Companies that keep glass facades clean need a rope-hung facade cleaning robot that washes while it travels down the building, so that nobody works on a rope. The buyer is an integrator who fits the robot to one customer's building. He adapts it with ordinary tools and wants a washing unit that he can exchange. The roof gives him anchor points, a fall arrester with its own rope, and a reel with a 230 V cable. Nothing heavier may go up there.

Facades have ledges and recessed panes, and panes that stand slightly askew. Dirty water must not run down over clean glass, and no water hose is available. After a mains failure the robot must hold, and an operator must be able to bring it down.

It is a middle-priced professional machine: cost matters, but reliability comes first.

| Target | Value |
|---|---|
| Volume | 30 a year |
| Working height | at least 30 m |
| Travel speed, at any height | at least 0.1 m/s |
| Washed width | at least 600 mm |
| Step in the facade | 600 mm |
| Pane askew about the vertical | ±5° |
| Wind at work | 8 m/s |
| Water on board | at least 4.5 l |
| Depth × width × height | at most 1,300 × 1,100 × 1,500 mm |
| Dry mass | at most 65 kg |
| Metal to glass | at least 10 mm |
| Hoist rope's breaking load | at least 8 × wet weight |
| Pull on safety rope's / cable's attachment | 1,700 N / 620 N |
| Push on washing unit | 140 N |
| Supply while washing | 230 V, 2.4 kW |
| Environment | outdoors, wet, IP65, −10 to 50 °C |
| Descent without mains | within 10 minutes |

# The design

**1. What hangs on the rope, and what pushes it off the glass**

At the limits, 65 kg dry and 5.5 kg of water weigh 70.5 × 9.81 = 692 N. Two wiper blades and a pan lip, 2.2 m in all at about 15 N a metre, push back with 33 N. On 30 m of rope that alone would swing the robot out by 33 / 692 × 30 = 1.4 m, so something must press it to the wall.

Suction cups lose their hold at joints and ledges, and cannot reach a recessed pane. I take four fans with 16 inch propellers. At 6,000 rpm and a thrust coefficient of 0.09, each gives 0.09 × 1.2 × 100² × 0.406⁴ = 29 N; I count on 28, or 112 in all. An 8 m/s wind on the whole outline pulls with 38 Pa × 1.29 m² × 1.2 = 59 N. That leaves 53 N for the blades' 33.

**2. The winch travels with the robot**

A roof winch is too heavy for this roof. A traction hoist on board would leave its free rope blowing against wet glass. So a drum in the body stores 38 m of 3 mm rope in eleven layers.

- Torque: the outer layer has a radius of 63, so 692 N ask 43.6 N m. The 80:1 servo gearmotor is rated at 50, and its brake holds 1.3 × 80 = 104.
- Rope: 6,300 / 692 = 9.1 times the wet weight.
- Speed: at 225°/s the rope runs at 0.25 m/s on the outer layer, but only 0.12 on the core.
- Winding: the space between the flanges is only 38 wide, so the rope meets the sheaves within 3.9°. A small screw stage guides it between two hardened rollers.

The drum is 7075. Its flanges thicken to 11 at the hub against the side thrust of the layers.

**3. One boom carries head and fans through the body**

A folding arm with fans on the body would pass the pressing force through its joints and hang the head's weight far out. Instead, head and fan frame sit at opposite ends of one boom. The thrust goes straight along it to the glass, and the fan frame balances part of the head. The overall depth stays the same over the whole stroke.

The boom slides 370 out and 230 back. Two 40 × 2 tubes, 430 apart, run in acetal bushes whose noses spread the support over 165. Fully out, a 13 kg head acts about 730 in front of the bushes: 93 N m, or 22 MPa if each tube takes half and the bars nothing.

A module 2 pinion with 20 teeth drives a rack on the lower bar. Bush friction is estimated at 300 N and the fans add 112 when the head is free: 412 × 0.02 = 8.2 N m against 15 rated. An acetal roller under the bar keeps the rack in mesh.

**4. The rope follows the centre of mass**

With a fixed rope the robot would pitch as the boom moves. The rope therefore runs between two sheaves on a trolley, which follows the boom by 0.4 of its travel and is corrected by a tilt sensor. The stroke asks for 148 and 92; the stage gives 150 and 90. The centre of mass moves a little further than that, so some pitch is left at the ends. At the limit mass the rope pulls the trolley aside with 692 × sin 21° = 248 N, against 340 rated.

**5. A head that finds the pane**

The head turns ±6° on two pins between centring springs, whose seats meet as stops. Four polyurethane wheels set its distance, and its metal stays 12 from the glass. A 720 brush scrubs, eight nozzles above it wet the glass, and the blades send the water down into a pan. The brush changes from the wall side once its idle housing is off.

A 140 N push at the end of the hood beam acts 218 beyond its outer bolt: 31 N m, or 28 MPa at the bolt holes.

**6. Water that goes round**

A pump lifts the pan's water to the dirty tank, where dirt settles. A low hose leads it to the clean tank, and from there it passes a filter back to the nozzles. Two equal tanks in the wings stand equally full, so the robot does not lean as water is lost. Up to the full switch each holds about 1.46 × 1.86 × 1.00 = 2.7 l.

**7. Three lines at the mast**

The safety eye is screwed into a block behind the near leg of the mast. Four M5 screws share its 1,700 N, 425 each in shear. The pull also bends the 4 mm leg. With the block straight on the leg, the eye would stand 14.5 inside it. At the leg's window that is 1,700 × 14.5 / 107 mm³ = 230 MPa, and 5052 yields at 193, with only 160 guaranteed. So a 5 mm plate of 6061 lies between leg and block and runs down into the body. It moves the eye to 19.5, or 33,150 N mm, but leg and plate bend together, with 213 + 625 = 838 mm⁴ at the window. The leg then sees 33,150 × 2 / 838 + 1,700 / 160 = 90 MPa, and the plate about 105 at its screws. Below the plate the wider cheek takes over: 33,150 / 245 mm³ + 1,700 / 368 mm² = 140 MPa, even without help from the panel. Further down, the drum's bearing hole and its flange's upper screws leave only 73 of the cheek: 33,150 / 194 mm³ + 1,700 / 291 mm² = 177 MPa, again without the panel. That is over the guaranteed 160, so the cheek must be stiffened there. Below those screws the 14 mm flange bridges the hole. The cable's pull bends them the other way with 620 × 30 = 18,600 N mm, or 98 MPa at the same place. The mains cable hangs in a mesh grip on a 4 mm shelf: 620 N × 22.9 / 163 mm³ = 87 MPa across its upper screws.

**8. Power, leads and stopping**

Washing draws about 43 A at 48 V, mostly for the fans. The potted supply gives off its heat through fins outside the shell. Coiled leads cross the stroke; the power coil is 81 long when solid and never closes below 119.

Two switches end the ascent, and the second blocks hoisting only. The stop button cuts the drives' 48 V and also the hoist's brake supply, so the brakes of hoist, boom and trolley fall in. Without mains, a buffer battery lifts the hoist's brake, and the servo lowers the robot at 0.1 m/s into a 100 W chopper; 692 N × 0.1 is 69 W.

**Making thirty a year**

- Chassis, deck and brackets: 5052 sheet, laser-cut and bent. Flat plates are laser-cut 6061, except the thin fan plate, which is 5052. Neither needs tooling.
- Beams and bars: one 25 mm 6063 profile whose core takes M6 threads, sawn to length.
- Shells and fan cover: vacuum-formed ASA with draft, on cheap moulds. Tanks: one rotomould, drilled two ways.
- Keel, belt guard and corner housings: sintered nylon, since their deep shapes do not pay for moulds.
- Shafts, sheaves and bushes: turned. Guide blocks: milled; they are lined up on a tube, and their dowel holes are then reamed through the chassis.
- Bought: servo gearmotors, screw stages, fan motors, propellers, guards, pumps, brush, wheels, bearings and electrics.

**Putting it together and servicing it**

1. Fit guide blocks, drum, pinion and level wind to the far chassis half, and close with the near half, which already carries its leg plate. Add deck and trolley.
2. Pass tubes and rack bar through, then fit the roller.
3. Fit electrics and tanks; wire and pipe them.
4. Fit front shell, rear shell and keel.
5. Add buffers, upper bar and cross ties, and close the boom with its end plates.
6. Build the head aside and pin it on. The integrator exchanges it at the same two pins, once its two coiled leads and two coiled hoses are off.
7. Bolt on the fan frame, then the cover, and for each fan the cage's rear half, the propeller and the front half. Wind the rope last.

For service, four screws free the rear shell, which slides back along the boom.

**Check against the brief**

- Volume: met by processes without costly tooling.
- Height: met, 36 m.
- Speed: met, 0.12 m/s on the core.
- Washed width: met, 720.
- Step: missed in the top 8 m, to be tested below; the boom slides 600, but the body moves back under the rope by 240 of it, so the fans must swing the robot the rest of the way. To clear the edge, the reversed fans must swing it off the wall. In an 8 m/s wind the fans have 20 N to spare, which takes 692 × 0.24 / 20 = 8.3 m of rope; may steps above that be smaller?
- Askew panes: met, ±6°.
- Wind: to be tested; the thrust behind the guards is an estimate, and the brush's push and a wind along the wall have still to be worked out.
- Dirty water: to be tested; what slips past the pan's lip runs over glass not yet washed.
- Water: met, about 5.3 l.
- Size: met, 1,145 × 960 × 1,345; a fully turned head adds about 40 to the depth, and the cable's soft grip reaches up to 1,465.
- Dry mass: met by estimates of 50 to 58 kg, without the stiffener, the 48 V reserve, the longer trim stage and the stays with their longer arms, all named below; to be weighed with them.
- Metal to glass: met, 12.
- Rope: met, 9.1 times.
- Safety rope's attachment: not shown, 177 MPa in the cheek at the drum's bearing, where 5052 yields at 193 but is guaranteed only 160; a stiffener past the bearing has to be worked out, then tested.
- Cable's attachment: met by estimate, 87 MPa in the bracket and 98 in the cheek, both under 160; to be tested.
- Push: 28 MPa in the beam, where 6063 yields at 170 or more; the whole head is to be tested.
- Supply: met by estimate, 43 × 48 / 0.96 = 2,150 W.
- IP65: to be tested. The electrics are sealed one by one; the shell is not.
- Temperature: missed in frost, else to be tested; in frost the water must be drained, so it cannot wash. Will the buyer do without washing then?
- Hold without mains: met, the brake's 104 N m against 43.6.
- Descent without mains: met on a plain facade, 6 minutes for 36 m; missed, and to be tested, from a recess, where the boom stays out and the head can catch on the ledge below. Boom and trolley must first be drawn in, and the reversed fans must hold the head clear of the ledge; the battery's 24 V can't run these 48 V drives, so all of them, fans included, need a 48 V reserve. Its charge, its place and its charger have to be worked out.
- Reliability: not shown; the lives of rope, bushes and belt must be worked out.
- Cost: not costed; to be priced before release.

Trade-offs:

- At the ends of the stroke the trolley leaves an estimated 6 N m of pitch wet and 14 dry, or 1 and 2.3° in free air. This one stays open: in full wind the wheels can right only 20 N × 0.34 m = 7 N m, so the blades may lift as the tanks run low. A longer trim stage has to be worked out.
- The brush's axis stays about 1.2 m below the roof hook, and the descent ends 300 above the ground, so strips at top and bottom remain unwashed. Will the buyer have them washed by hand?
- The robot has no feet and parks hanging.
- The cages are held at their hubs only; 100 N on a rim is estimated to take up 9 of the 16 mm to the blades. This one I can't accept after all: 178 N would reach them, so each rim needs stays to the fan frame. The frame's arms end 35 beyond the fans' axes and the rims lie 219 out, so longer arms have to be worked out, with the thrust that they cost.

**Cages that give, a boom stuck in a recess, a weak cheek, a short trim stage**

The model that follows has neither the rims' stays nor the 48 V reserve, nor the stiffer cheek, nor the longer trim stage. All four hold up its release, and so do the three questions until the buyer answers them.

design.py (build123d, millimetres) builds the pieces and their assembly, and ends with product, the parts list, where each made piece names the folder of its shop programs. Its other words: bodies: what moves as one, the first standing still; joins: how the copies of a body hold; joints: a tree, each at 0 in the pose drawn; stops: copies that meet at the end of a range; couples: gears, screws, belts and cables; springs: their two ends; cables: drawn only; order: each copy with the way it comes from, and how far; show: about six seconds of the product at work; stands: false if it is held, hung or bolted down; mounted: what a wall, door or bench holds; yearly: how many are made in a year; spec: the ratings, loads, sizes and flows of such a product; drives: what moves each axis; tools: tool points with their payload; tolerances: datums, sizes and fits that matter, by piece. Part 1 of 5:

FILE: design.py
"""Rope-hung facade cleaning robot: a body on a hoist rope, a trolley that keeps the rope over its centre of mass, and a boom that slides through it with the washing head at one end and four pressing fans at the other."""
import functools
import math
from collections import defaultdict
from contextlib import contextmanager

from build123d import *


# x runs from the glass outward, y along the wall; z is counted from the middle of the boom, which hangs at HEIGHT.
HEIGHT = 532
X, Y, Z = Vector(1, 0, 0), Vector(0, 1, 0), Vector(0, 0, 1)
SIDES = (-1, 1)
STANDING = (Align.CENTER, Align.CENTER, Align.MIN)
HANGING = (Align.CENTER, Align.CENTER, Align.MAX)
PITCH = {3: 0.5, 4: 0.7, 5: 0.8, 6: 1.0, 8: 1.25, 10: 1.5}
CLEAR = {3: 3.4, 4: 4.5, 5: 5.5, 6: 6.6, 8: 9.0}
BEARING_FIT = 0.01  # m5 journals
LEAD_IN = 0.5
PILOT, TAPPER_CLEAR = 2.8, 4  # holes for 3.5 mm tapping screws
CLINCH_HOLE = {3: 4.2, 4: 7.1}  # for self-clinching nuts and standoffs
FOAM_T, FOAM_GAP = 3, 2  # foam seals, free and squeezed
CIRCLIPS = {18: (17, 1.2, 23), 46: (43.5, 1.75, 54)}  # DIN 471 by shaft: groove, thickness, outside

# Travel
STROKE_OUT, STROKE_BACK = 370, 230
YAW = 6
TRIM_OUT, TRIM_BACK, TRIM_SHARE = 150, 90, 0.4  # the rope's trolley follows the boom by this share of its travel
HOIST_DOWN, ROPE_STOP_Z, ROPE_STOP_D = 36000, 1270, 70
HOOK_Z = 1320  # the lines are drawn short, and end without the roof's anchors or carriage

# Shell
SHELL_SPLIT, SHELL_SEAM, SHELL_WALL, SHELL_EDGE, SHELL_DRAFT = 490, 0.5, 2.5, 16, 3
FRONT_DEPTH, REAR_DEPTH = 48, 89
SHELL_HALF = [(150, 402), (285, 388), (346, 295), (346, -280), (305, -380), (224, -380), (207, -300)]
CROWN_FLAT, CROWN_DROP = 145, 30
BOOM_WINDOW, WINDOW_R = (62, 320), 10
MAST_NOTCH, KEEL_NOTCH = (452, 532, 115), (463, 526, 88)  # from x, to x, half width
ROPE_NOTCH, SINK_WINDOW, VALVE_LEAD_AT = (30, 276), (124, 258), (500, 112)  # in the face toward the wall, and in the floor
SHELL_STUDS = [(110, 345), (305, -5), (95, -262)]
SHELL_SCREW_Y, SHELL_HOLE, WASHER_T = 40, 5.5, 0.8  # the wide holes let the shell grow with heat
FRONT_X, REAR_X = SHELL_SPLIT - SHELL_SEAM - FRONT_DEPTH, SHELL_SPLIT + SHELL_SEAM + REAR_DEPTH

# Chassis
CHASSIS_T, CHASSIS_R, CHASSIS_Y, PANEL_X = 4, 4, 66, 448
CHASSIS_Z = (-278, 372)
PANEL_FACE, CHEEK_Y = PANEL_X + CHASSIS_T, CHASSIS_Y + CHASSIS_T
BLOCK_T, BLOCK_H, BLOCK_SCREW_Z, BLOCK_PIN_Z, BLOCK_X = 20, 62, 11, 23, (458, 557)
BLOCK_LIGHTS, BLOCK_LIGHT_D = [(a * 37, b * 18) for a in SIDES for b in SIDES], 16
BUSH_D, BUSH_NOSE, BUSH_PLAY, DOWEL_HOLE = 46, (52, 23), 0.4, 4.98  # the noses stand out of the shell, and spread the bearing over 165
DUCTS, DUCT_D, SMALL_DUCTS, SMALL_DUCT_D = [(505, s * 125) for s in SIDES], 60, [(518, s * 215) for s in SIDES], 40
TONGUE_X, TONGUE_Z, TONGUE_SCREWS = (466, 510), -360, [(479, -338), (498, -338)]
SWITCH_AT, SWITCH_L, SWITCH_GAP, SWITCH_HOLE = (552, 85), 60, 2, 12.5
ROPE_X, MAST_X, MAST_LIGHT = 487, (456, 520), (476, 470, 500, 550)
MAST_MIDDLE = sum(MAST_X) / 2

# Deck and trolley on top of the mast
DECK_Z, DECK_T, DECK_FLANGE, DECK_NEAR, DECK_SLOT = 605, 3, 44, (430, 546), 24
DECK_BOLTS = [(MAST_MIDDLE + s * 22, DECK_Z - down) for s in SIDES for down in (18, 34)]
MAST_TOP, MAST_BLOCK = DECK_Z - 7, (64, 25, 40)
LEG_PLATE_T, LEG_PLATE_FOOT, LEG_PLATE_SCREWS = 5, 355, [(468, 362), (504, 374)]  # between the near leg and the mast block
EYE_AT, TROLLEY_LEAD_AT = (MAST_MIDDLE, MAST_BLOCK[1] / 2 + LEG_PLATE_T - CHASSIS_Y), (440, -26)
EYE_BOLTS = {8: (13, 20, 28, 8, 18), 10: (17, 25, 35, 10, 23)}  # DIN 580 by thread: shank, collar, the ring's mean diameter, its wire, and the height of its middle
DECK_HALF = CHEEK_Y + 0.1
# The tether hangs in a mesh grip on an eye of its own, outside the near leg, and runs on in a slack loop to its gland.
TETHER_D, TETHER_Y, SHELF_X, SHELF_EDGE, SHELF_T = 10, -98, (452, 524), -116, 4
GRIP_D, GRIP_L, GRIP_BAIL, GRIP_LOOP, GRIP_WIRE = 14, 110, 190, 22, 3
TETHER_EYE_AT, TETHER_GLAND_AT = (468, TETHER_Y), (506, TETHER_Y)
GRIP_ASIDE = GRIP_D / 2
TETHER_AT = (TETHER_EYE_AT[0] + GRIP_ASIDE, TETHER_Y)
TRIM_Y, TRIM_W, TRIM_H, TRIM_END, TRIM_CARRIAGE, TRIM_SCREW, TRIM_MOTOR = 48, 46, 28, 10, (60, 12), (22, 12), (40, 110)
TRIM_X = (ROPE_X - TRIM_OUT - TRIM_CARRIAGE[0] / 2 - TRIM_END, ROPE_X + TRIM_BACK + TRIM_CARRIAGE[0] / 2 + TRIM_END)
TRIM_FEET = [(x, TRIM_Y + s * TRIM_SCREW[1]) for x in (TRIM_X[0] + 22, 400, TRIM_X[1] - 22) for s in SIDES]
TROLLEY_L, TROLLEY_T, TROLLEY_WEB, TROLLEY_EDGE, TROLLEY_Z = 96, 4, 20, -32, (DECK_Z + TRIM_H + TRIM_CARRIAGE[1], DECK_Z + 148)
SHEAVE_ROOT, SHEAVE_D, SHEAVE_W = 60, 70, 16  # the rope bends on 21 diameters
SHEAVE_GROOVE = (1.6, 60, 1)  # radius at the root, angle between the flanks, radius of the lips
SHEAVES = [(-32, DECK_Z + 102), (32, DECK_Z + 70)]  # one stands above the other, so that both grooves reach round the rope
BUMPER, TOP_SWITCHES, TOP_SWITCH_RANGE = (30, 16, 60), [(-19, -20, 46), (19, -20, 8)], 90  # working and final limit: x, y, and the face's height
HOIST_UP = ROPE_STOP_Z - TROLLEY_Z[1] - TOP_SWITCHES[0][2] - TOP_SWITCH_RANGE

# Level wind
WIND_ROLLER_D, WIND_BORE, WIND_AXLE_D, WIND_GAP, WIND_X, WIND_Z = 18, 14, 10, 3.6, (398, 512), 414
WIND_BUSH_SEAT, WIND_BUSH_FLANGE, WIND_PLAY = (14.5, 10), (17, 1.5), 0.5
WIND_Y, FORK_T, WIND_STAGE_Z = (WIND_ROLLER_D + WIND_GAP) / 2, 6, 438
FORK_TOP, FORK_NOTCH_W, FORK_NOTCH_H = WIND_STAGE_Z + 15, 12, 12  # the notch clears the rope from the first layer when the trolley stands right back
WIND_STAGE, WIND_CARRIAGE, WIND_END, WIND_SCREW, WIND_MOTOR = (30, 18), (40, 10), 8, (12, 7), (22, 70)
WIND_BACK = WIND_X[1] + FORK_T + WIND_CARRIAGE[1] + WIND_STAGE[1]
WIND_BRACKET_H, WIND_BRACKET_X = 40, WIND_BACK - 28
WIND_BOLTS, WIND_FEET = [(WIND_BRACKET_X + 9, WIND_STAGE_Z + s * 10) for s in SIDES], [(s * 32, WIND_STAGE_Z) for s in SIDES]

# Hoist and slide drives
# The drum takes 38 m in eleven layers; crossed layers of rope 4 % over size still leave 5.7 of flange. It is so narrow that the rope meets the sheaves within 3.9 degrees
DRUM_AT, DRUM_CORE, DRUM_FLANGE, DRUM_HALF, DRUM_CHEEK, ROPE_D, ROPE_TURNS, ROPE_WOUND = (504, 322), 60, 140, 19, 4, 3, 12, 126
DRUM_HUB_D, DRUM_HUB_T, DRUM_CONE_D, DRUM_ROOT_R = 76, 11, 96, 2.5  # the flanges thicken toward a rounded root, against the side thrust of the rope's layers
WIND_HALF = DRUM_HALF - ROPE_D / 2
KEEPER_D, KEEPER_GAP, KEEPER_ANGLES = 10, 1, (90, -40, -120)
JOURNAL_Y, JOURNAL_D, JOURNAL_BEARING = 66.2, 25, (25, 47, 12, 32)
FLANGE_D, FLANGE_T, FLANGE_SPIGOT, FLANGE_PCD, PILOT_D = 84, 14, 56, 70, 50
SHAFT_D, SHAFT_SEAT, SHAFT_HOLLOW, HOLLOW_CONE, KEY_W, KEY_TO = 14, 28, 20, 1.8, 5, 9.3
MODULE, PINION_TEETH, PINION_W, PINION_X, BACKLASH = 2, 20, 22, 505, 0.2
RACK_TEETH, RACK_W, RACK_H, RACK_SCREWS = 104, 20, 20, [40, 230, 420, 610]
RACK_STEP, FEED = math.pi * MODULE, math.radians(MODULE * PINION_TEETH / 2)
RACK_X, RACK_L = PINION_X - 40.5 * RACK_STEP, RACK_TEETH * RACK_STEP
HOIST_MOTOR, SLIDE_MOTOR, MOTOR_FRAME = (72, 132), (72, 118), 60  # lengths of reducer and servo
RACK_ROLLER_D, RACK_ROLLER_W, RACK_ROLLER_GROOVE = 32, 36, (20, 11)

# Tanks and electrics in the wings
# The two tanks are of one size and joined low down by a hose, so that the water stands equally high in both wings.
TANK_Y, TANK_W, TANK_DEEP, TANK_FLOOR, TANK_R, TANK_WALL = 224, 152, 106, -284, 14, 3
TANK_H, NECK_D, NECK_H, NECK_DOWN, FILLER_D, TANK_PORT = 248, 40, 20, 41, 20, 12
LEVEL_X, LEVEL_Z = 482, {1: -260, -1: -95}  # the switches for water low and tanks full
OUTLET_X, OUTLET_Y, INLET_X, FLOOR_SLOT = 512, 182, 507, 20
LINK_AT, LINK_HOSE, LINK_PORT, LINK_DUCT = (534, -261), 12, 16, 20
STRAP_W, STRAP_T, STRAP_FOOT, STRAP_GROOVE, STRAP_Z = 25, 1.5, 20, 4, -180
SUPPLY, CONTACTOR, FUSES, CONVERTER = (140, 310, 60), (48, 64, 52), (48, 80, 44), (48, 76, 28)  # wide, high, deep
SUPPLY_AT, CONTACTOR_AT, FUSES_AT, CONVERTER_AT = (-222, 194), (112, 110), (112, -125), (292, 180)
SUPPLY_SCREWS, FEED_FUSE, FEED_FUSE_AT = [(a * 45, b * 142) for a in SIDES for b in SIDES], (22, 36, 20), (-128, 88)
SINK, SINK_BASE, FIN_T, FIN_PITCH, FINS, SINK_LANE = (112, 246, 30), 4, 1.5, 8.5, 14, 4.5  # two fins are left out for the screws
SINK_SCREWS = [(a * SINK_LANE * FIN_PITCH, b * 90) for a in SIDES for b in SIDES]
CHOPPER, CHOPPER_AT, RADIO, RADIO_AT = (48, 76, 28), (232, 215), (44, 60, 24), (122, 235)
BATTERY, BATTERY_AT = (48, 76, 44), (292, 65)
EARTH_AT = (-124, 312)
LUG_T, LUG_OUT, LUG_SPREAD = 2, 6, 30
FRONT_GLANDS = [(-105, 190), (-98, 68), (-100, -78)]  # head power, head signals, dirty water
# The coils to the fan frame, power and signals, begin at glands in the near cheek and end in elbow plugs, so that they close turn on turn without a bend along the boom.
REAR_COILS, REAR_COIL_R, REAR_COIL_TURNS, REAR_COIL_X, COIL_OPENINGS = [(-130, 128), (-118, 32)], (46, 20), (5.75, 11.25), (532, 556), (120, 54)
REAR_GLANDS = [(x, z + r) for x, (_, z), r in zip(REAR_COIL_X, REAR_COILS, REAR_COIL_R)]
SIDE_GLAND_AT, AERIAL_AT, AERIAL = (469, 20), (-314, 110), (24, 28)

# Keel
KEEL_HALF, KEEL_WALL, KEEL_R = 90, 2.5, 10
KEEL_SIDE = [(437, -302), (437, -362), (507, -HEIGHT), (579, -HEIGHT), (579, -302)]
KEEL_SCREWS, PROBES, KEEL_VENT = [(545, -335), (547, -465)], [(548, -12), (548, 28)], (556, -52)
# The keel is a cover and no foot: the probes end the descent 300 above the ground, and the robot is parked and carried hanging by its safety eye.
PROBE_WELL = (26, 4)
STOP_AT, FILTER_AT, FILTER, SHUT_OFF_AT = (508, -440), (492, -368), (56, 46, 50), (556, -385)
TRAY_T, TRAY_X, TRAY_Z = 4, 566, (-488, -310)
BOARD, BOARD_T, BOARD_Z, BOARD_HOLE, BOARD_X = (100, 130), 1.6, -400, 5, 556
PLUGS = {"supply": (-38, 48), "slide": (-19, 48), "head": (0, 48), "top switch": (19, 48), "hoist": (38, 48),
         "fans": (-38, 15), "camera": (-38, -15), "valve": (-38, -34), "probe 1": (-20, -50), "probe 2": (5, -50), "stop": (30, -50),
         "radio": (38, 29), "home switch": (38, 10), "clean level": (38, -9), "dirty level": (38, -28)}  # y, and z from the board's middle
BOX, BOX_WALL, BOX_RIM, BOX_EAR = (104, 134, 30), 2.5, 6, 5  # the room under the board's cover
BOX_ENTRY, BREATHER_D, BREATHER_AT = 15, 9, (0, 0)  # the largest plug, a four-way JST XH of 13.6 over its corners, passes each entry
BOX_SCREWS = [(a * 40, b * 80.5) for a in SIDES for b in SIDES]

# Boom
TUBE_D, TUBE_WALL, TUBE_Z = 40, 2, 215
BAR, BAR_R, BAR_WALL, BAR_BOSS, BAR_Z, PORT_THREAD = 25, 1.5, 2, 10, 50, 18
BOOM_X, END_T = (164, 1008), 8
PLUG_L, PLUG_RIM, PLUG_PIN = 36, 2, 28
BUFFER_D, BUFFER_BORE, BUFFER_L = 52, 39, 37
ROD_D, ROD_EYE_D, ROD_TIP, RODS = 12, 18, 836, [(-131, 242), (131, -242)]
TIE_X, TIE = 920, (30, 300, 4)
BOOM_L = BOOM_X[1] - BOOM_X[0]
PINION_Z = -BAR_Z + BAR / 2 + RACK_H - MODULE + MODULE * PINION_TEETH / 2
SHAFTS = [DRUM_AT, (PINION_X, PINION_Z)]
RACK_ROLLER_AT = (PINION_X, -BAR_Z - BAR / 2 - RACK_ROLLER_D / 2)
BLOCK_PINS, BLOCK_SCREWS = ([(x + BLOCK_T / 2, a * TUBE_Z + b * apart) for x in BLOCK_X for a in SIDES for b in SIDES] for apart in (BLOCK_PIN_Z, BLOCK_SCREW_Z))

# Yaw pivot
HEAD_PLATE_X, PLATE_T = 95, 4
HEAD_BACK, BOOM_FRONT = HEAD_PLATE_X + PLATE_T, BOOM_X[0] - END_T
PIVOT_X, PIVOT_D, PIN_TIP, CLIP_D, CLIP_W = (HEAD_BACK + BOOM_FRONT) / 2, 12, 5, 9, 1.15
LUG_W, LUG_H, LUG_NOSE, LUG_SCREW_Y, LUG_REACH = 40, 20, 16, 11, PIVOT_X - HEAD_BACK
BOOM_LUG_Z, HEAD_LUG_Z, PIVOT_BUSH_D = (-22, 162), (0, 139.7), 16
SPRING_Y, SPRING_Z, SPRING_D, SPRING_WIRE, SPRING_COILS, SPRING_FREE, SEAT_T, SEAT_L = 60, 70, 21, 2.2, 7, 62, 4, 25
SPRING_L = BOOM_FRONT - HEAD_BACK - 2 * SEAT_T

# Head
HEAD_HALF, WIPER_HALF = 378, 368
UPRIGHT_Z, UPRIGHT_BOLTS, BEAM_PIN = (-122, 228), (-100, 0, 140, 206), 7.9
BRUSH_AT, BRUSH_D, BRUSH_HALF, BRUSH_BORE = (55, -250), 120, 360, 20
DOG_AT, DOG_SLOT, DRIVE_IN, IDLE_IN = 6, (44, 4.2, 9), 12, 30  # the drive stub's cross pin lies in a slot of the brush's core
# A spring in the core keeps the brush against the drive stub; as it warms and swells, it slides on along the idle stub
BRUSH_SOCKET, BRUSH_FLOAT, BRUSH_SPRING_D, BRUSH_SPRING_WIRE, BRUSH_SPRING_COILS, BRUSH_SPRING_FREE, SPRING_PIP = 70, 14, 18, 1.6, 7, 50, 6
BRUSH_SPRING_L = BRUSH_SOCKET - IDLE_IN
BRUSH_MOTOR_AT, BRUSH_MOTOR_PCD, PULLEY_D, PULLEY_Y, BELT_W, BELT_T = (150, -281), 42, 30.7, HEAD_HALF + 13, 9, 2
BELT_TAKE_UP, BRUSH_MOTOR_TURN = 3, 27
GUARD_DEEP = 33  # the belt runs outside the far end plate
BRUSH_BEARING, HOUSING_D, HOUSING_T, HOUSING_PCD, HOUSING_SPIGOT, IDLE_T = (12, 28, 8, 17.1), 56, 16, 44, 33, 8
HOUSING_NOSE, HOUSING_LIP, BEARING_SPACER, BEARING_PLAY = 12, 2, (16, 6), 0.3  # the drive stub runs in two bearings
BORE_CLIP = (29.4, 1.2, 23.6)  # DIN 472 for a 28 bore: groove, thickness, inside
METAL_X = 12  # no metal of the head comes nearer to the glass
HOOD_T, HOOD_R, HOOD_BACK = 1.2, 3, 120
HOOD_LINE = [(METAL_X + 2, -155), (100, -155), (HOOD_BACK, -175), (HOOD_BACK, -360)]
PAN_R, PAN_LINE = 25, [(HOOD_BACK + 2 * HOOD_T, -335), (HOOD_BACK + 2 * HOOD_T, -424), (44, -424), (36, -385), (13, -366)]
HOOD_BEAM, PAN_BEAM, WIPER_BEAM = (82.5, HOOD_LINE[0][1] + HOOD_T + BAR / 2), (PAN_LINE[0][0] + BAR / 2, -347.5), (82.5, 255)
SHEET_SCREWS, BEAM_BOLTS, HOOD_SCREW_X = [-345, -115, 115, 345], [-160, -55, 55, 160], 75
# Blades, lip and bristles are drawn free: the glass bends them back by 4 to 6.
# Each blade trails at 40 degrees and is gripped on both faces; 23 of it is free, and presses with about 15 N a metre
BLADE_T, BLADE_W, BLADE_RAKE, BLADE_PRESS, BLADE_STRIP, BLADE_SCREWS = 3, 41, 40, 4, (18, 3), range(-345, 346, 115)
HOLDER_FLANGE, HOLDER_SCREWS = 30, [-340, -110, 110, 340]
# The pan's edge leans toward the glass like a blade holder, and leaves the same 23 of its lip free
LIP_W, LIP_T, LIP_STRIP = 41, 3, (18, 5)
LIP_GRIP = LIP_STRIP[0] / 2
PAN_SEAL, DRAIN_AT = [(22.5, -384), (41.5, -427), (113, -427), (127, -406), (127, -384)], (205, -380)
SPRAY_AT, SPRAY_W, SPRAY_BORE, NOZZLES, SPRAY_DOWN, SEAL_T = (40, -176), 15, 7, range(-322, 323, 92), 30, 1
SPRAY_HALF, SPRAY_WALL = HEAD_HALF - SEAL_T, (SPRAY_W - SPRAY_BORE) / 2
# The lower wheels stand outside the end plates, because brush and lip fill the room between them
WHEEL_D, WHEEL_W, AXLE_D, WHEEL_Z = 50, 20, 8, (-340, 345)
CAP_X, CAP_Y, CAP_H, CAP_WALL, CAP_SCREWS = (10, 126), (300, 390), 290, 2, [(95, -60), (95, 60)]
RANGER, RANGER_AT, GUARD_SCREWS = (30, 30, 18), (30, 160), [(114, -229), (91, -302)]
PUMP_Y, PUMP_FEET, PUMP_FOOT_T, PUMP_D, PUMP_UP = -220, 62, 3, 48, 54
SUCKER, JUNCTION, VALVE = (90, 110, 70), (80, 90, 48), (34, 44, 56)
SUCKER_AT, JUNCTION_AT, VALVE_AT = (130, -30), (-135, 105), (-150, -65)

# Fan frame
FAN_Y, FAN_Z, ARM_HALF, FAN_PLATE_T, FAN_PCD, FAN_PAD = 260, 300, 295, 1.5, 32, 96
ARM_CAP_T, ARM_CAP_PIN = 2, (5.1, 8)  # caps cover the arms' sawn ends; the pin is pressed into the profile's 5 mm core hole
ARM_X = BOOM_X[1] + END_T
FAN_PLATE_X = ARM_X + BAR
FAN_X = FAN_PLATE_X + FAN_PLATE_T
ARM_BOLT_Y, SPINE_W, SPINE_FOOT = 16, 56, -440
COVER_HALF, COVER_CORNER, COVER_END, COVER_RIM, COVER_WALL, COVER_HIGH, COVER_CROWN = 176, 262, 328, 14, 2, 38, 2200
COVER_SCREWS, COVER_HOLE = [(y, z) for y in (-184, 184) for z in (-200, 0, 200)], 4
FAN_MOTOR_D, FAN_MOTOR_H, PROP_D, PROP_PITCH, PROP_HUB = 50, 49, 406, 137, 10
# Each cage is a pair of welded wire guards for a 16 inch fan; its wires are drawn six-sided
CAGE_D, CAGE_JOINT, CAGE_SPOKES, CAGE_HUB, CAGE_SCREW_R, CAGE_EAR_R, CAGE_SHEET = 440, 63, 20, (27, 50), 38, 224, 1.5
RIM_WIRE, SPOKE_WIRE, RING_WIRE, RING_PITCH = 2.5, 2, 1.2, 13
BASKET_WIRE = 3.5  # the basket's spokes carry the cage: 100 N on its rim take up 9 of the 16 to the blades
CAGE_R = (CAGE_D - RIM_WIRE) / 2
GRILLE_LINE = [(CAGE_R, RIM_WIRE / 2), (CAGE_R - 3, 25), (150, 29), (86, 32), (20, 32)]
BASKET_LINE = [(CAGE_R, RIM_WIRE / 2), (CAGE_R - 3, 28), (80, 28), (CAGE_HUB[1] - 4, CAGE_JOINT - CAGE_SHEET)]
ESC, ESC_AT = (36, 64, 15), [(y, z) for y in (-62, 62) for z in (-75, 75)]
FAN_BUS, MOTOR_LEAD, LEAD_HOLE, LEAD_BUSH_D = (48, 50, 22), (11, 20), (50, 235), 8
ELBOW_OUT, ELBOW_L, COIL_ENDS = 20, 40, (1, -1)  # the power coil ends going up, the signal coil going down
FAN_SOCKETS = [(y + s * r, z + s * ELBOW_L) for (y, z), r, s in zip(REAR_COILS, REAR_COIL_R, COIL_ENDS)]
FAN_GLAND_D = (25, 16)  # power, signals
CAMERA, CAMERA_Z, CAMERA_SCREWS = (130, 165, 35), -400, [(y, -415) for y in (-16, 16)]
FANS = [(sy * FAN_Y, sz * FAN_Z) for sy in SIDES for sz in SIDES]


# ---- Modelling helpers

def facing(point, way, across=None):
    """The place at a point whose z axis is way."""
    return Location(Plane(point, across or (Y if abs(Vector(way).X) > 0.99 else X - Vector(way) * Vector(way).X), way))


def mirrored(half):
    return half + [(-a, b) for a, b in reversed(half)]


def on_circle(centre, d, count, start=45):
    return [(centre[0] + d / 2 * math.cos(a := math.radians(start + 360 * k / count)), centre[1] + d / 2 * math.sin(a)) for k in range(count)]


def outline(points, radius=0, plane=Plane.XY):
    """A polygon with its corners rounded."""
    with BuildSketch(plane) as sketch:
        Polygon(*(points if sum(a[0] * b[1] - a[1] * b[0] for a, b in zip(points, points[1:] + points[:1])) > 0 else points[::-1]), align=None)
        if radius:
            fillet(sketch.vertices(), radius)
    return sketch.sketch


def windows(boxes, radius, plane=Plane.XY):
    """Rounded rectangles, each given by two corners."""
    with BuildSketch(plane) as sketch:
        for u0, v0, u1, v1 in boxes:
            with Locations(((u0 + u1) / 2, (v0 + v1) / 2)):
                RectangleRounded(abs(u1 - u0), abs(v1 - v0), radius)
    return sketch.sketch


def folded(line, t, radius, plane):
    """The section of bent sheet that lies to the left of a line."""
    ways = [(Vector(b) - Vector(a)).normalized() for a, b in zip(line, line[1:])]
    pairs = list(zip(ways[:1] + ways, ways + ways[-1:]))
    other = [tuple(Vector(p) + Z.cross(a + b) * t / (1 + a.dot(b)))[:2] for p, (a, b) in zip(line, pairs)]
    with BuildSketch(plane) as sketch:
        add(outline(line + other[::-1]))
        for p, q, (a, b) in list(zip(line, other, pairs))[1:-1]:
            outer, inner = (p, q) if a.cross(b).Z > 0 else (q, p)
            fillet(sketch.vertices().sort_by_distance(outer)[0], radius + t)
            fillet(sketch.vertices().sort_by_distance(inner)[0], radius)
    return sketch.sketch


def drill(points, d, depth=60, way=Z):
    """Plain holes in the piece being built."""
    with Locations(*[facing(p, way) for p in points]):
        Cylinder(d / 2, depth, align=STANDING, mode=Mode.SUBTRACT)


def thread_depths(d, reach):
    """How deep the tap and its drill go for a screw that reaches so far."""
    thread = math.ceil(2 * reach + 3.2 * PITCH[d]) / 2
    return thread, thread + math.ceil(4 * PITCH[d]) / 2


def bore_through(d, length):
    """A close bore on the z axis of the piece being built, with a lead-in at both mouths."""
    r = d / 2
    revolve(outline([(0, 0), (r + LEAD_IN, 0), (r, LEAD_IN), (r, length - LEAD_IN), (r + LEAD_IN, length), (0, length)], plane=Plane.XZ), Axis.Z, mode=Mode.SUBTRACT)


def tap(points, d, reach, way=Z):
    """Blind tapped holes in the piece being built."""
    thread, hole = thread_depths(d, reach)
    drill(points, d, thread, way)
    drill(points, d - PITCH[d], hole, way)


def eased(points, size=0.5, sharp=()):
    """A turned section (radius, z), listed anticlockwise, with its square outer corners chamfered."""
    out = []
    for before, p, after in zip(points[-1:] + points, points, points[1:] + points[:1]):
        a, b = (Vector(p) - Vector(before)).normalized(), (Vector(after) - Vector(p)).normalized()
        out += [tuple(Vector(p) - a * size)[:2], tuple(Vector(p) + b * size)[:2]] if p[0] > 0 and a.cross(b).Z > 0.99 and abs(p[1]) not in sharp else [p]
    return out


def turned(section):
    """Revolves a section (radius, z) in the piece being built."""
    revolve(outline(section, plane=Plane.XZ), Axis.Z)


def female(points, d, depth, way=Z, pitch=None):
    """The tapped holes of a bought unit."""
    return [{"male": False, "d": d, "pitch": pitch or PITCH[d], "from": tuple(Vector(p)), "to": tuple(Vector(p) + way * depth)} for p in points]


def male(d, pitch, start, end):
    return [{"male": True, "d": d, "pitch": pitch, "from": [0, 0, start], "to": [0, 0, end]}]


def lugs(size, at=(0, 0)):
    """Where the screws of a lugged case stand: one at each end, two if it is wide."""
    return [(at[0] + k, at[1] + s * (size[1] / 2 + LUG_OUT)) for k in ((-LUG_SPREAD, LUG_SPREAD) if size[0] > 100 else (0,)) for s in SIDES]


def at_x(x, points):
    return [(x, y, z) for y, z in points]


def at_y(y, points):
    return [(x, y, z) for x, z in points]


def about(centre, points):
    return [(centre[0] + u, centre[1] + v) for u, v in points]


def bolt_circle(centre):
    return on_circle(centre, FLANGE_PCD, 4)


# ---- Body: shell and keel. Shell halves lie with x along the wall, y up and z away from the seam.

@functools.cache
def shell_core(depth, crowned):
    """The shell's form less its edge radius."""
    top = depth - SHELL_EDGE
    with BuildPart() as core:
        with BuildSketch(Plane.XY.offset(-20)) as rim:
            add(outline(mirrored(SHELL_HALF)))
            offset(amount=1 - SHELL_EDGE, kind=Kind.INTERSECTION)
            fillet([v for v in rim.vertices() if abs(v.X) < 230 and -295 < v.Y < 0], SHELL_EDGE + 8)
            fillet([v for v in rim.vertices() if abs(v.X) > 250 and v.Y > 0], 45)
            fillet([v for v in rim.vertices() if abs(v.X) > 320 and v.Y < 0], 60)
        extrude(amount=top + 20, taper=SHELL_DRAFT)
        if crowned:
            with BuildSketch(Plane.XZ):
                with BuildLine():
                    Line((-CROWN_FLAT, top), (CROWN_FLAT, top))
                    for s in SIDES:
                        TangentArc((s * CROWN_FLAT, top), (s * 360, top - CROWN_DROP), tangent=(s, 0))
                    Polyline((360, top - CROWN_DROP), (360, -30), (-360, -30), (-360, top - CROWN_DROP))
                make_face()
            extrude(amount=500, both=True, mode=Mode.INTERSECT)
            extrude(outline([(-400, -30), (420, -30), (420, top - 30), (345, top + 2), (-245, top + 2), (-400, top - 52)], plane=Plane.YZ), 500, both=True, mode=Mode.INTERSECT)
    return core.part


def shell_form(depth, crowned, wall=0):
    with BuildPart() as form:
        add(shell_core(depth, crowned))
        offset(amount=SHELL_EDGE - wall, kind=Kind.ARC)
    return form.part


def shell_notches(side):
    """What is cut into the rim of one half, as (middle, half width, y from, y to, depth): for mast and keel, and in the rear half for outlet, drain plug and the valve's lead."""
    deep = lambda x: abs(x - SHELL_SPLIT) - SHELL_SEAM
    floor = (-318, -280)
    slots = [(y, FLOOR_SLOT / 2, *floor, deep(x + FLOOR_SLOT / 2)) for x, y in [(OUTLET_X, s * OUTLET_Y) for s in SIDES] + [VALVE_LEAD_AT]]
    return [(0, MAST_NOTCH[2], 380, 420, deep(MAST_NOTCH[side > 0])), (0, KEEL_NOTCH[2], *floor, deep(KEEL_NOTCH[side > 0]))] + slots * (side > 0)


def shell_windows(side):
    """The openings in the face of one half, each by two corners: for the boom, and in front for the hoist rope and the heat sink."""
    box = lambda at, size: (side * at[0] - size[0] / 2, at[1] - size[1] / 2, side * at[0] + size[0] / 2, at[1] + size[1] / 2)
    return [box((0, 0), BOOM_WINDOW)] + [box(SUPPLY_AT, SINK_WINDOW), (-ROPE_NOTCH[0], ROPE_NOTCH[1], ROPE_NOTCH[0], 420)] * (side < 0)


def shell_holes(side):
    """The round openings of one half as (y, z, diameter); side -1 faces the wall."""
    both = [(0, s * TUBE_Z, BUFFER_D + 6) for s in SIDES] + [(*rod, 26) for rod in RODS]
    if side > 0:
        return both + [(*p, d) for p, d in zip(REAR_COILS, COIL_OPENINGS)] + [(a * SHELL_SCREW_Y, b * TUBE_Z, SHELL_HOLE) for a in SIDES for b in SIDES]
    return both + [(*p, 30) for p in FRONT_GLANDS] + [(*neck_at(s), NECK_D + 14) for s in SIDES] + [(s * y, z, SHELL_HOLE) for y, z in SHELL_STUDS for s in SIDES] + [(*AERIAL_AT, SHELL_HOLE)]


def neck_at(side):
    return side * TANK_Y, TANK_FLOOR + TANK_H - NECK_DOWN


def side_gland():
    """The seat of the camera cable's gland on the front half's drafted side wall, and its outward normal."""
    rise, draft = SHELL_SPLIT - SHELL_SEAM - SIDE_GLAND_AT[0], math.radians(SHELL_DRAFT)
    return Vector(SHELL_HALF[2][0] - rise * math.tan(draft), SIDE_GLAND_AT[1], rise), Vector(math.cos(draft), 0, math.sin(draft))


def shell_half(side, depth):
    with BuildPart() as shell:
        add(shell_form(depth, side > 0))
        add(shell_form(depth, side > 0, SHELL_WALL), mode=Mode.SUBTRACT)
        split(bisect_by=Plane.XY)
        extrude(windows(shell_windows(side), WINDOW_R), 100, mode=Mode.SUBTRACT)
        for middle, half, low, high, deep in shell_notches(side):
            extrude(windows([(middle - half, low, middle + half, high)], 6), deep, mode=Mode.SUBTRACT)
        for y, z, d in shell_holes(side):
            drill([(side * y, z)], d, 100)
        if side < 0:
            seat, out = side_gland()
            drill([seat + out], 12.5, 6, -out)
    return shell.part


def make_front_shell():
    return shell_half(-1, FRONT_DEPTH)


def make_rear_shell():
    return shell_half(1, REAR_DEPTH)


def make_radio_aerial():
    d, high = AERIAL
    with BuildPart() as aerial:
        Cylinder(d / 2, high, align=STANDING)
        fillet(aerial.edges().sort_by(Axis.Z)[-1], d / 3)
    return aerial.part


def make_keel():
    with BuildPart() as keel:
        extrude(outline(KEEL_SIDE, plane=Plane.XZ), KEEL_HALF, both=True)
        fillet(keel.edges() - keel.faces().sort_by(Axis.Z)[-1].edges(), KEEL_R)
        offset(amount=-KEEL_WALL, openings=keel.faces().sort_by(Axis.Z)[-1])
        for s in SIDES:
            with Locations(*[facing((x, s * CHASSIS_Y, z), Y * s) for x, z in KEEL_SCREWS]):
                Cylinder(7.5, KEEL_HALF - CHASSIS_Y - 1, align=STANDING)
            drill([(x, s * CHASSIS_Y, z) for x, z in KEEL_SCREWS], CLEAR[4], way=Y * s)
            drill([(x, s * (CHASSIS_Y + 4), z) for x, z in KEEL_SCREWS], 9.5, way=Y * s)
        pads = at_y(KEEL_HALF, lugs(FILTER, FILTER_AT) + lugs(VALVE, SHUT_OFF_AT))
        with Locations(*[facing(Vector(p) - Y, -Y) for p in pads]):
            Cylinder(4.5, 9, align=STANDING)
        drill(pads, PILOT, 12, -Y)
        drill([(STOP_AT[0], KEEL_HALF, STOP_AT[1])], 22.5, 4, -Y)
        wells = [(*p, -HEIGHT) for p in PROBES]
        with Locations(*wells):
            Cylinder(PROBE_WELL[0] / 2 + KEEL_WALL, PROBE_WELL[1] + KEEL_WALL, align=STANDING)
        drill(wells, *PROBE_WELL)
        drill(wells, 16.5, 10)
        drill([(*KEEL_VENT, -HEIGHT)], 9, 4)
    return keel.part


# ---- Body: chassis and guides

BODY_UNITS = {"Converter fuse": (FEED_FUSE, FEED_FUSE_AT), "Contactor": (CONTACTOR, CONTACTOR_AT), "Fuse block": (FUSES, FUSES_AT), "Converter": (CONVERTER, CONVERTER_AT),
              "Brake chopper": (CHOPPER, CHOPPER_AT), "Radio modem": (RADIO, RADIO_AT), "Buffer battery": (BATTERY, BATTERY_AT)}
KEEPERS = [on_circle(DRUM_AT, DRUM_FLANGE + 2 * KEEPER_GAP + KEEPER_D, 1, angle)[0] for angle in KEEPER_ANGLES]


def strap_feet(side):
    return [(side * TANK_Y + s * (TANK_W / 2 + STRAP_T + STRAP_FOOT - 7), STRAP_Z) for s in SIDES]


def chassis_half(side):
    """A wing panel, which also carries off the heat of what is screwed to it, and the cheek that runs on up as one leg of the rope mast."""
    low, high = CHASSIS_Z
    root, mast = MAST_X
    ear = (WIND_BACK, WIND_STAGE_Z - WIND_BRACKET_H / 2, WIND_STAGE_Z + WIND_BRACKET_H / 2)
    panel, cheek = Plane.YZ.offset(PANEL_X), Plane.XZ.offset(-side * (CHASSIS_Y + CHASSIS_T / 2))
    on_panel = lambda points: [(PANEL_X, y, z) for y, z in points]
    on_cheek = lambda points: [(x, side * CHASSIS_Y, z) for x, z in points]
    with BuildPart() as half:
        line = [(PANEL_X, side * (CHEEK_Y + 8)), (PANEL_X, side * CHASSIS_Y), (root + 4, side * CHASSIS_Y)]
        extrude(folded(line[::side], CHASSIS_T, CHASSIS_R, Plane.XY.offset(low)), high - low)
        edge = [(CHEEK_Y + CHASSIS_R, low), (322, low), (322, 280), (262, 362), (150, high), (CHEEK_Y + CHASSIS_R, high)]
        extrude(outline([(side * y, z) for y, z in edge], plane=panel), CHASSIS_T)
        extrude(outline([(root, low), (TONGUE_X[0], low), (TONGUE_X[0], TONGUE_Z), (TONGUE_X[1], TONGUE_Z), (TONGUE_X[1], low - 8), (545, low), (576, -250), (576, 335), (545, high), (mast, high + 16),
                         (mast, ear[1]), ear[:2], ear[::2], (mast, ear[2] + 24), (mast, MAST_TOP), (root, MAST_TOP)], plane=cheek), CHASSIS_T / 2, both=True)
        extrude(windows([MAST_LIGHT], 10, cheek), CHASSIS_T / 2, both=True, mode=Mode.SUBTRACT)
        lights = [(175, -258, 273, -120)] + ([(165, -20, 255, 145), (170, 280, 255, 340), (90, 285, 150, 325), (90, -55, 145, 60)] if side > 0 else [(95, -35, 270, 25), (88, -215, 122, -105)])
        if side < 0:
            extrude(windows([(SUPPLY_AT[0] - SINK[0] / 2 - 2, SUPPLY_AT[1] - SINK[1] / 2 - 2, SUPPLY_AT[0] + SINK[0] / 2 + 2, SUPPLY_AT[1] + SINK[1] / 2 + 2)], 3, panel), CHASSIS_T, mode=Mode.SUBTRACT)
            drill(on_panel(about(SUPPLY_AT, SUPPLY_SCREWS)), CLEAR[4], CHASSIS_T, X)
        extrude(windows([(side * a, b, side * c, d) for a, b, c, d in lights], 10, panel), CHASSIS_T, mode=Mode.SUBTRACT)
        units = [p for size, at in BODY_UNITS.values() for p in lugs(size, at) if at[0] * side > 0] + [EARTH_AT] * (side < 0)
        drill(on_panel(units + strap_feet(side)), 4, CHASSIS_T, X)
        drill(on_panel([(side * y, z) for y, z in SHELL_STUDS]), CLINCH_HOLE[4], CHASSIS_T, X)
        drill(on_panel([RODS[side > 0]]), ROD_EYE_D, CHASSIS_T, X)
        if side < 0:
            drill(on_panel(FRONT_GLANDS), 16, CHASSIS_T, X)
        drill(on_panel([neck_at(side)]), NECK_D + 8, CHASSIS_T, X)
        for d, points in ((FLANGE_SPIGOT + 0.1, SHAFTS), (CLEAR[5], bolt_circle(SHAFTS[0]) + bolt_circle(SHAFTS[1]) + KEEPERS + DECK_BOLTS + [RACK_ROLLER_AT]), (CLEAR[6], BLOCK_SCREWS), (5, BLOCK_PINS),
                          (DUCT_D, DUCTS), (SMALL_DUCT_D, SMALL_DUCTS), (CLEAR[4], TONGUE_SCREWS + WIND_BOLTS), (SWITCH_HOLE, [SWITCH_AT] * (side > 0)),
                          (LINK_DUCT, [LINK_AT]), (FAN_GLAND_D[0] + 0.5, REAR_GLANDS[:1]), (12, REAR_GLANDS[1:] * (side < 0)), (CLEAR[5], LEG_PLATE_SCREWS * (side < 0))):
            if points:
                drill(on_cheek(points), d, CHASSIS_T, Y * side)
    return half.part


def make_near_chassis():
    return chassis_half(-1)


def make_far_chassis():
    return chassis_half(1)


def make_guide_block():
    with BuildPart() as block:
        extrude(windows([(-CHASSIS_Y, -BLOCK_H / 2, CHASSIS_Y, BLOCK_H / 2)], 4), BLOCK_T)
        bore_through(BUSH_D, BLOCK_T)
        drill(BLOCK_LIGHTS, BLOCK_LIGHT_D)
        tap([(s * SHELL_SCREW_Y, 0, BLOCK_T) for s in SIDES], 4, 10 - SHELL_WALL, -Z)
        for s in SIDES:
            tap([(s * CHASSIS_Y, k * BLOCK_SCREW_Z, BLOCK_T / 2) for k in SIDES], 6, 16 - CHASSIS_T, X * -s)
            pins = [(s * CHASSIS_Y, k * BLOCK_PIN_Z, BLOCK_T / 2) for k in SIDES]
            drill(pins, DOWEL_HOLE, 8, X * -s)
            drill(pins, 4.8, 11, X * -s)
    return block.part


def clip_groove(d, grip):
    """Where a circlip's groove begins and ends, behind a wall that lies from z = 0 to -grip."""
    return -grip - 0.2, round(-grip - 0.3 - CIRCLIPS[d][1], 2)


def grooved(d, tight, grip):
    """The points of that groove in a section that runs up its outside."""
    near, far = clip_groove(d, grip)
    return [((d + tight) / 2, far), (CIRCLIPS[d][0] / 2, far), (CIRCLIPS[d][0] / 2, near), ((d + tight) / 2, near)]


def flanged_bush(bore, d, tight, length, flange, thick, grip=0):
    """With a grip, it is held in its wall by a circlip."""
    r = (d + tight) / 2
    return eased([(bore / 2, -length), (r, -length), *(grooved(d, tight, grip) if grip else []), (r, 0), (flange / 2, 0), (flange / 2, thick), (bore / 2, thick)], 0.4,
                 [-z for z in clip_groove(d, grip)] if grip else ())


GUIDE_BUSH = flanged_bush(TUBE_D + BUSH_PLAY, BUSH_D, 0.08, BLOCK_T + 5, *BUSH_NOSE, BLOCK_T)
ROD_EYE = flanged_bush(ROD_D + 0.8, ROD_EYE_D, 0.08, 14, 23, 3, CHASSIS_T)
PIVOT_BUSH = flanged_bush(PIVOT_D + 0.1, PIVOT_BUSH_D, 0.06, LUG_H - 1, 24, 2)  # its flange is shut in by the boom's lug


def make_guide_bush():
    with BuildPart() as bush:
        turned(GUIDE_BUSH)
    return bush.part


def make_rod_eye():
    with BuildPart() as eye:
        turned(ROD_EYE)
    return eye.part


# ---- Rope deck, trolley and level wind

def make_mast_block():
    """It takes the safety eye's pull into the near leg of the mast."""
    length, width, high = MAST_BLOCK
    with BuildPart() as block:
        Box(length, width, high, align=STANDING)
        tap([(0, 0, high)], 10, EYE_BOLTS[10][0] - DECK_T, -Z)
        tap([(x - MAST_MIDDLE, -width / 2, z - DECK_Z + DECK_T + high) for x, z in DECK_BOLTS], 5, 25 - SHELF_T - DECK_T - CHASSIS_T - LEG_PLATE_T, Y)
    return block.part


def make_leg_plate():
    """It stiffens the near leg of the mast, which safety rope and tether bend; the upper rope keeper passes its large hole."""
    with BuildPart() as plate:
        extrude(windows([(MAST_X[0], LEG_PLATE_FOOT, WIND_BRACKET_X - 2, MAST_TOP)], 3, Plane.XZ.offset(CHASSIS_Y - LEG_PLATE_T)), LEG_PLATE_T)
        for d, points in ((CLEAR[5], DECK_BOLTS + LEG_PLATE_SCREWS), (KEEPER_D + 1, KEEPERS[:1])):
            drill(at_y(-CHASSIS_Y, points), d, LEG_PLATE_T, Y)
    return plate.part


def make_rope_deck():
    """A channel over both legs of the mast; the hoist rope swings in its slot."""
    (front, back), (near_front, near_back), half, under = TRIM_X, DECK_NEAR, DECK_HALF, DECK_Z - DECK_T
    with BuildPart() as deck:
        line = [(-half, DECK_Z - DECK_FLANGE), (-half, under), (half, under), (half, DECK_Z - DECK_FLANGE)]
        extrude(folded(line, DECK_T, DECK_T, Plane.YZ.offset(front)), back - front)
        for end, near in ((front, near_front), (back, near_back)):
            extrude(outline([(near, -80), (near, DECK_T * 2 - half), (end, -30), (end, -80)], plane=Plane.XY.offset(DECK_Z)), -DECK_FLANGE, mode=Mode.SUBTRACT)
        extrude(windows([(ROPE_X - TRIM_OUT, -DECK_SLOT / 2, ROPE_X + TRIM_BACK, DECK_SLOT / 2)], 8, Plane.XY.offset(under)), DECK_T, mode=Mode.SUBTRACT)
        for d, points in ((CLEAR[4], TRIM_FEET), (11, [EYE_AT]), (12.5, [TROLLEY_LEAD_AT])):
            drill([(*p, under) for p in points], d, DECK_T)
        drill(at_y(-80, DECK_BOLTS), CLEAR[5], 160, Y)
    return deck.part


def make_tether_bracket():
    """A shelf under the deck's four near screws, which lead the tether's pull into the mast block."""
    root, under = -DECK_HALF - DECK_T - SHELF_T, DECK_Z - SHELF_T
    with BuildPart() as bracket:
        extrude(folded([(SHELF_EDGE, under), (root, under), (root, DECK_Z - DECK_FLANGE)], SHELF_T, SHELF_T, Plane.YZ.offset(SHELF_X[0])), SHELF_X[1] - SHELF_X[0])
        drill([(*TETHER_EYE_AT, under)], CLEAR[8], SHELF_T)
        drill([(*TETHER_GLAND_AT, under)], 16, SHELF_T)  # M16 x 1.5
        drill(at_y(root, DECK_BOLTS), CLEAR[5], SHELF_T, Y)
    return bracket.part


CARRIAGE_SCREWS = [(a * TRIM_SCREW[0], TRIM_Y + b * TRIM_SCREW[1]) for a in SIDES for b in SIDES]


def make_rope_trolley():
    """Its foot lies on the trim stage's carriage, its web carries both sheaves, and its roof the bumper and the top switches; the rope comes down at x = y = 0."""
    low, high = TROLLEY_Z
    with BuildPart() as trolley:
        line = [(TROLLEY_EDGE, high - TROLLEY_T), (TROLLEY_WEB, high - TROLLEY_T), (TROLLEY_WEB, low), (TRIM_Y + 20, low)]
        extrude(folded(line, TROLLEY_T, TROLLEY_T, Plane.YZ), TROLLEY_L / 2, both=True)
        drill([(*p, low) for p in CARRIAGE_SCREWS], CLEAR[4], TROLLEY_T)
        drill(at_y(TROLLEY_WEB, SHEAVES), CLEAR[6], TROLLEY_T, Y)
        drill([(0, 0, high)], BUMPER[1], TROLLEY_T, -Z)
        drill([(x, y, high) for x, y, _ in TOP_SWITCHES], SWITCH_HOLE, TROLLEY_T, -Z)
    return trolley.part


def clipped(start):
    """The points of an E-clip's groove in a 12 mm pin."""
    return [(PIN_R, start), (CLIP_D / 2, start), (CLIP_D / 2, start + CLIP_W), (PIN_R, start + CLIP_W)]


def roller(d, width, groove=None):
    """The section of a roller for a 12 mm pin; groove is the diameter and width of one round its middle."""
    bore, half = PIVOT_D / 2 + 0.05, width / 2
    root, side = (size / 2 for size in groove or (0, 0))
    middle = [(d / 2, -side), (root, -side), (root, side), (d / 2, side)] if groove else []
    return eased([(bore, -half), (d / 2, -half), *middle, (d / 2, half), (bore, half)], sharp=[side])


PIN_R = PIVOT_D / 2 - 0.02
SHEAVE_SEAT = TROLLEY_WEB - SHEAVE_W / 2 - 0.2
SHEAVE_CLIP = SHEAVE_SEAT + SHEAVE_W + 0.4
SHEAVE_AXLE = eased([(0, 0), (10, 0), (10, SHEAVE_SEAT), (PIN_R, SHEAVE_SEAT), *clipped(SHEAVE_CLIP), (PIN_R, SHEAVE_CLIP + 4), (0, SHEAVE_CLIP + 4)], sharp=[SHEAVE_CLIP, SHEAVE_CLIP + CLIP_W])
RACK_CLIP = RACK_ROLLER_W / 2 + 0.2
RACK_ROLLER, SHEAVE = roller(RACK_ROLLER_D, RACK_ROLLER_W, RACK_ROLLER_GROOVE), roller(SHEAVE_D, SHEAVE_W)
RACK_AXLE = eased([(0, -CHASSIS_Y), (PIN_R, -CHASSIS_Y), *clipped(-RACK_CLIP - CLIP_W), *clipped(RACK_CLIP), (PIN_R, CHASSIS_Y), (0, CHASSIS_Y)], sharp=[RACK_CLIP, RACK_CLIP + CLIP_W])

def make_rope_sheave():
    """Its groove is 1.7 rope diameters deep, and flares to rounded lips."""
    root, angle, lip = SHEAVE_GROOVE
    lean = math.radians(angle / 2)
    apex = SHEAVE_ROOT / 2 + root - root / math.sin(lean)
    with BuildPart() as sheave:
        turned(SHEAVE)
        with BuildSketch(Plane.XZ) as groove:
            add(outline([(apex, 0), *[(apex + 10, s * 10 * math.tan(lean)) for s in SIDES]]))
            fillet(groove.vertices().sort_by(Axis.X)[0], root)
        revolve(axis=Axis.Z, mode=Mode.SUBTRACT)
        fillet(sheave.edges().filter_by(GeomType.CIRCLE).group_by(SortBy.RADIUS)[-1].sort_by(Axis.Z)[1:3], lip)
    return sheave.part


def make_sheave_axle():
    with BuildPart() as axle:
        turned(SHEAVE_AXLE)
        tap([(0, 0)], 6, 16 - TROLLEY_T)
    return axle.part


def make_rack_roller():
    """It runs under the rack bar and keeps the rack in mesh; the rack's screws pass in its groove."""
    with BuildPart() as wheel:
        turned(RACK_ROLLER)
    return wheel.part


def make_rack_axle():
    with BuildPart() as axle:
        turned(RACK_AXLE)
        for s in SIDES:
            tap([(0, 0, s * CHASSIS_Y)], 5, 12 - CHASSIS_T, Z * -s)
    return axle.part


def spacer(d, length):
    """A round bar, tapped M5 at both ends."""
    with BuildPart() as bar:
        Cylinder(d / 2, length, align=STANDING)
        tap([(0, 0)], 5, 10)
        tap([(0, 0, length)], 5, 10, -Z)
    return bar.part


def make_rope_keeper():
    """It passes the drum's flanges by a third of the rope's diameter."""
    return spacer(KEEPER_D, 2 * CHASSIS_Y)


def make_wind_axle():
    return spacer(WIND_AXLE_D, WIND_X[1] - WIND_X[0])


WIND_ROLLER_L = WIND_X[1] - WIND_X[0] - 2 * (WIND_BUSH_FLANGE[1] + WIND_PLAY)
WIND_SEAT = [(WIND_BORE / 2, WIND_BUSH_SEAT[1]), (WIND_BUSH_SEAT[0] / 2, WIND_BUSH_SEAT[1]), (WIND_BUSH_SEAT[0] / 2, 0), (WIND_ROLLER_D / 2, 0)]
WIND_ROLLER = eased(WIND_SEAT + [(r, WIND_ROLLER_L - z) for r, z in WIND_SEAT[::-1]], 0.4, [WIND_BUSH_SEAT[1], WIND_ROLLER_L - WIND_BUSH_SEAT[1]])
WIND_BUSH = flanged_bush(WIND_AXLE_D + 0.25, WIND_BUSH_SEAT[0], 0.09, WIND_BUSH_SEAT[1] - 1, *WIND_BUSH_FLANGE)


def make_wind_roller():
    """A hardened steel tube with a seat for a bush at each end."""
    with BuildPart() as sleeve:
        turned(WIND_ROLLER)
    return sleeve.part


def make_wind_bush():
    with BuildPart() as bush:
        turned(WIND_BUSH)
    return bush.part


WIND_AXLES = [(s * WIND_Y, WIND_Z) for s in SIDES]
FORK_SCREWS = [(a * WIND_SCREW[0], WIND_STAGE_Z + b * WIND_SCREW[1]) for a in SIDES for b in SIDES]


def wind_plate(top, thick):
    with BuildPart() as plate:
        extrude(windows([(-20, WIND_Z - 9, 20, top)], 5), thick)
        drill(WIND_AXLES, CLEAR[5])
    return plate.part


def make_wind_fork():
    with BuildPart() as fork:
        add(wind_plate(FORK_TOP, FORK_T))
        with BuildSketch(), Locations((0, FORK_TOP)):
            SlotOverall(2 * FORK_NOTCH_H, FORK_NOTCH_W, rotation=90)
        extrude(amount=FORK_T, mode=Mode.SUBTRACT)
        drill(FORK_SCREWS, CLEAR[4])
    return fork.part


def make_wind_tie():
    return wind_plate(WIND_Z + 9, PLATE_T)


def make_wind_bracket():
    """It carries the level wind, and ties the legs of the mast."""
    with BuildPart() as bracket:
        line = [(WIND_BRACKET_X, -CHASSIS_Y), (WIND_BACK + DECK_T, -CHASSIS_Y), (WIND_BACK + DECK_T, CHASSIS_Y), (WIND_BRACKET_X, CHASSIS_Y)]
        extrude(folded(line, DECK_T, DECK_T, Plane.XY.offset(WIND_STAGE_Z)), WIND_BRACKET_H / 2, both=True)
        drill(at_y(-80, WIND_BOLTS), 4, 160, Y)
        drill(at_x(WIND_BACK, WIND_FEET), CLEAR[4], DECK_T, X)
    return bracket.part


def make_rope_bumper():
    with BuildPart() as bumper:
        Cylinder(BUMPER[0] / 2, BUMPER[2], align=STANDING)
        drill([(0, 0)], BUMPER[1])
    return bumper.part


def stage(ends, section, end, motor, feet):
    """A bought lead screw stage along x, with its base on z = 0, a stop at each end, and its servo folded back on the +y side."""
    (width, high), (frame, length) = section, motor
    with BuildPart() as base:
        extrude(windows([(ends[0], -width / 2, ends[1], width / 2)], 2), high)
        extrude(windows([(x, -width / 2, x + end, width / 2) for x in (ends[0], ends[1] - end)], 2), high + 6)
        extrude(windows([(ends[0], 0, ends[0] + end, width / 2 + frame + 8)], 2), frame)
        extrude(windows([(width / 2 + 8, 0, width / 2 + 8 + frame, frame)], 5, Plane.YZ.offset(ends[0] + 1)), length)
        drill(feet, 4, 10)
        with Locations((sum(ends) / 2, 0, high)):
            Box(ends[1] - ends[0] - 2 * end, 12.1, 20.1, mode=Mode.SUBTRACT)
    return base.part


def carriage(size, width, screws):
    """A stage's carriage, with its top on z = 0 and its nut in the base's channel."""
    with BuildPart() as slider:
        Box(size[0], width, size[1] - 0.05, align=HANGING)
        Box(size[0], 12, size[1] + 10, align=HANGING)
        drill(screws, 4, 8, -Z)
    return slider.part


WIND_ENDS = [s * (WIND_HALF + WIND_CARRIAGE[0] / 2 + WIND_END) for s in SIDES]
TRIM_HOLES = about((0, -TRIM_Y), TRIM_FEET), about((0, -TRIM_Y), CARRIAGE_SCREWS)
WIND_HOLES = about((0, -WIND_STAGE_Z), WIND_FEET), about((0, -WIND_STAGE_Z), FORK_SCREWS)


# ---- Body: hoist and slide drives

JOURNAL_END = JOURNAL_Y + JOURNAL_BEARING[2]
BEARING_FLANGE = eased([(23.5, -3.5), (FLANGE_SPIGOT / 2, -3.5), (FLANGE_SPIGOT / 2, 0), (FLANGE_D / 2, 0), (FLANGE_D / 2, FLANGE_T), (PILOT_D / 2, FLANGE_T), (PILOT_D / 2, 11), (20.5, 11), (20.5, 8.5), (23.5, 8.5)])


def journalled(middle, sharp=()):
    """A hollow shaft between two 6005 journals; the reducer's keyed 14 mm shaft enters at +z."""
    end = [(15, JOURNAL_Y), ((JOURNAL_D + BEARING_FIT) / 2, JOURNAL_Y), ((JOURNAL_D + BEARING_FIT) / 2, JOURNAL_END)]
    side = middle + end
    bore = [(SHAFT_D / 2, JOURNAL_END), (SHAFT_D / 2, JOURNAL_END - SHAFT_SEAT), (SHAFT_HOLLOW / 2, JOURNAL_END - SHAFT_SEAT - HOLLOW_CONE)]
    return eased([(SHAFT_HOLLOW / 2, -JOURNAL_END)] + [(r, -z) for r, z in side[::-1]] + side + bore, sharp=sharp)


DRUM = journalled([(DRUM_CORE / 2, DRUM_HALF), (DRUM_FLANGE / 2, DRUM_HALF), (DRUM_FLANGE / 2, DRUM_HALF + DRUM_CHEEK),
                   (DRUM_CONE_D / 2, DRUM_HALF + DRUM_CHEEK), (DRUM_HUB_D / 2, DRUM_HALF + DRUM_HUB_T), (15, DRUM_HALF + DRUM_HUB_T)], [DRUM_HALF])
PINION = journalled([(MODULE * (PINION_TEETH / 2 + 1), PINION_W / 2), (15, PINION_W / 2)])
ROPE_ANCHOR = (0, DRUM_CORE / 2 + DRUM_ROOT_R + 2)


def keyway():
    with Locations((KEY_TO / 2, 0, JOURNAL_END)):
        Box(KEY_TO, KEY_W, SHAFT_SEAT + 2, align=HANGING, mode=Mode.SUBTRACT)


def make_bearing_flange():
    with BuildPart() as flange:
        turned(BEARING_FLANGE)
        drill(bolt_circle((0, 0)), CLEAR[5])
    return flange.part


def make_drum():
    with BuildPart() as drum:
        turned(DRUM)
        fillet([e for e in drum.edges().filter_by(GeomType.CIRCLE) if math.isclose(e.radius, DRUM_CORE / 2)], DRUM_ROOT_R)
        keyway()
        drill([(*ROPE_ANCHOR, DRUM_HALF)], ROPE_D + 0.5, DRUM_HUB_T)  # the rope's swaged stop sits behind this hole
    return drum.part
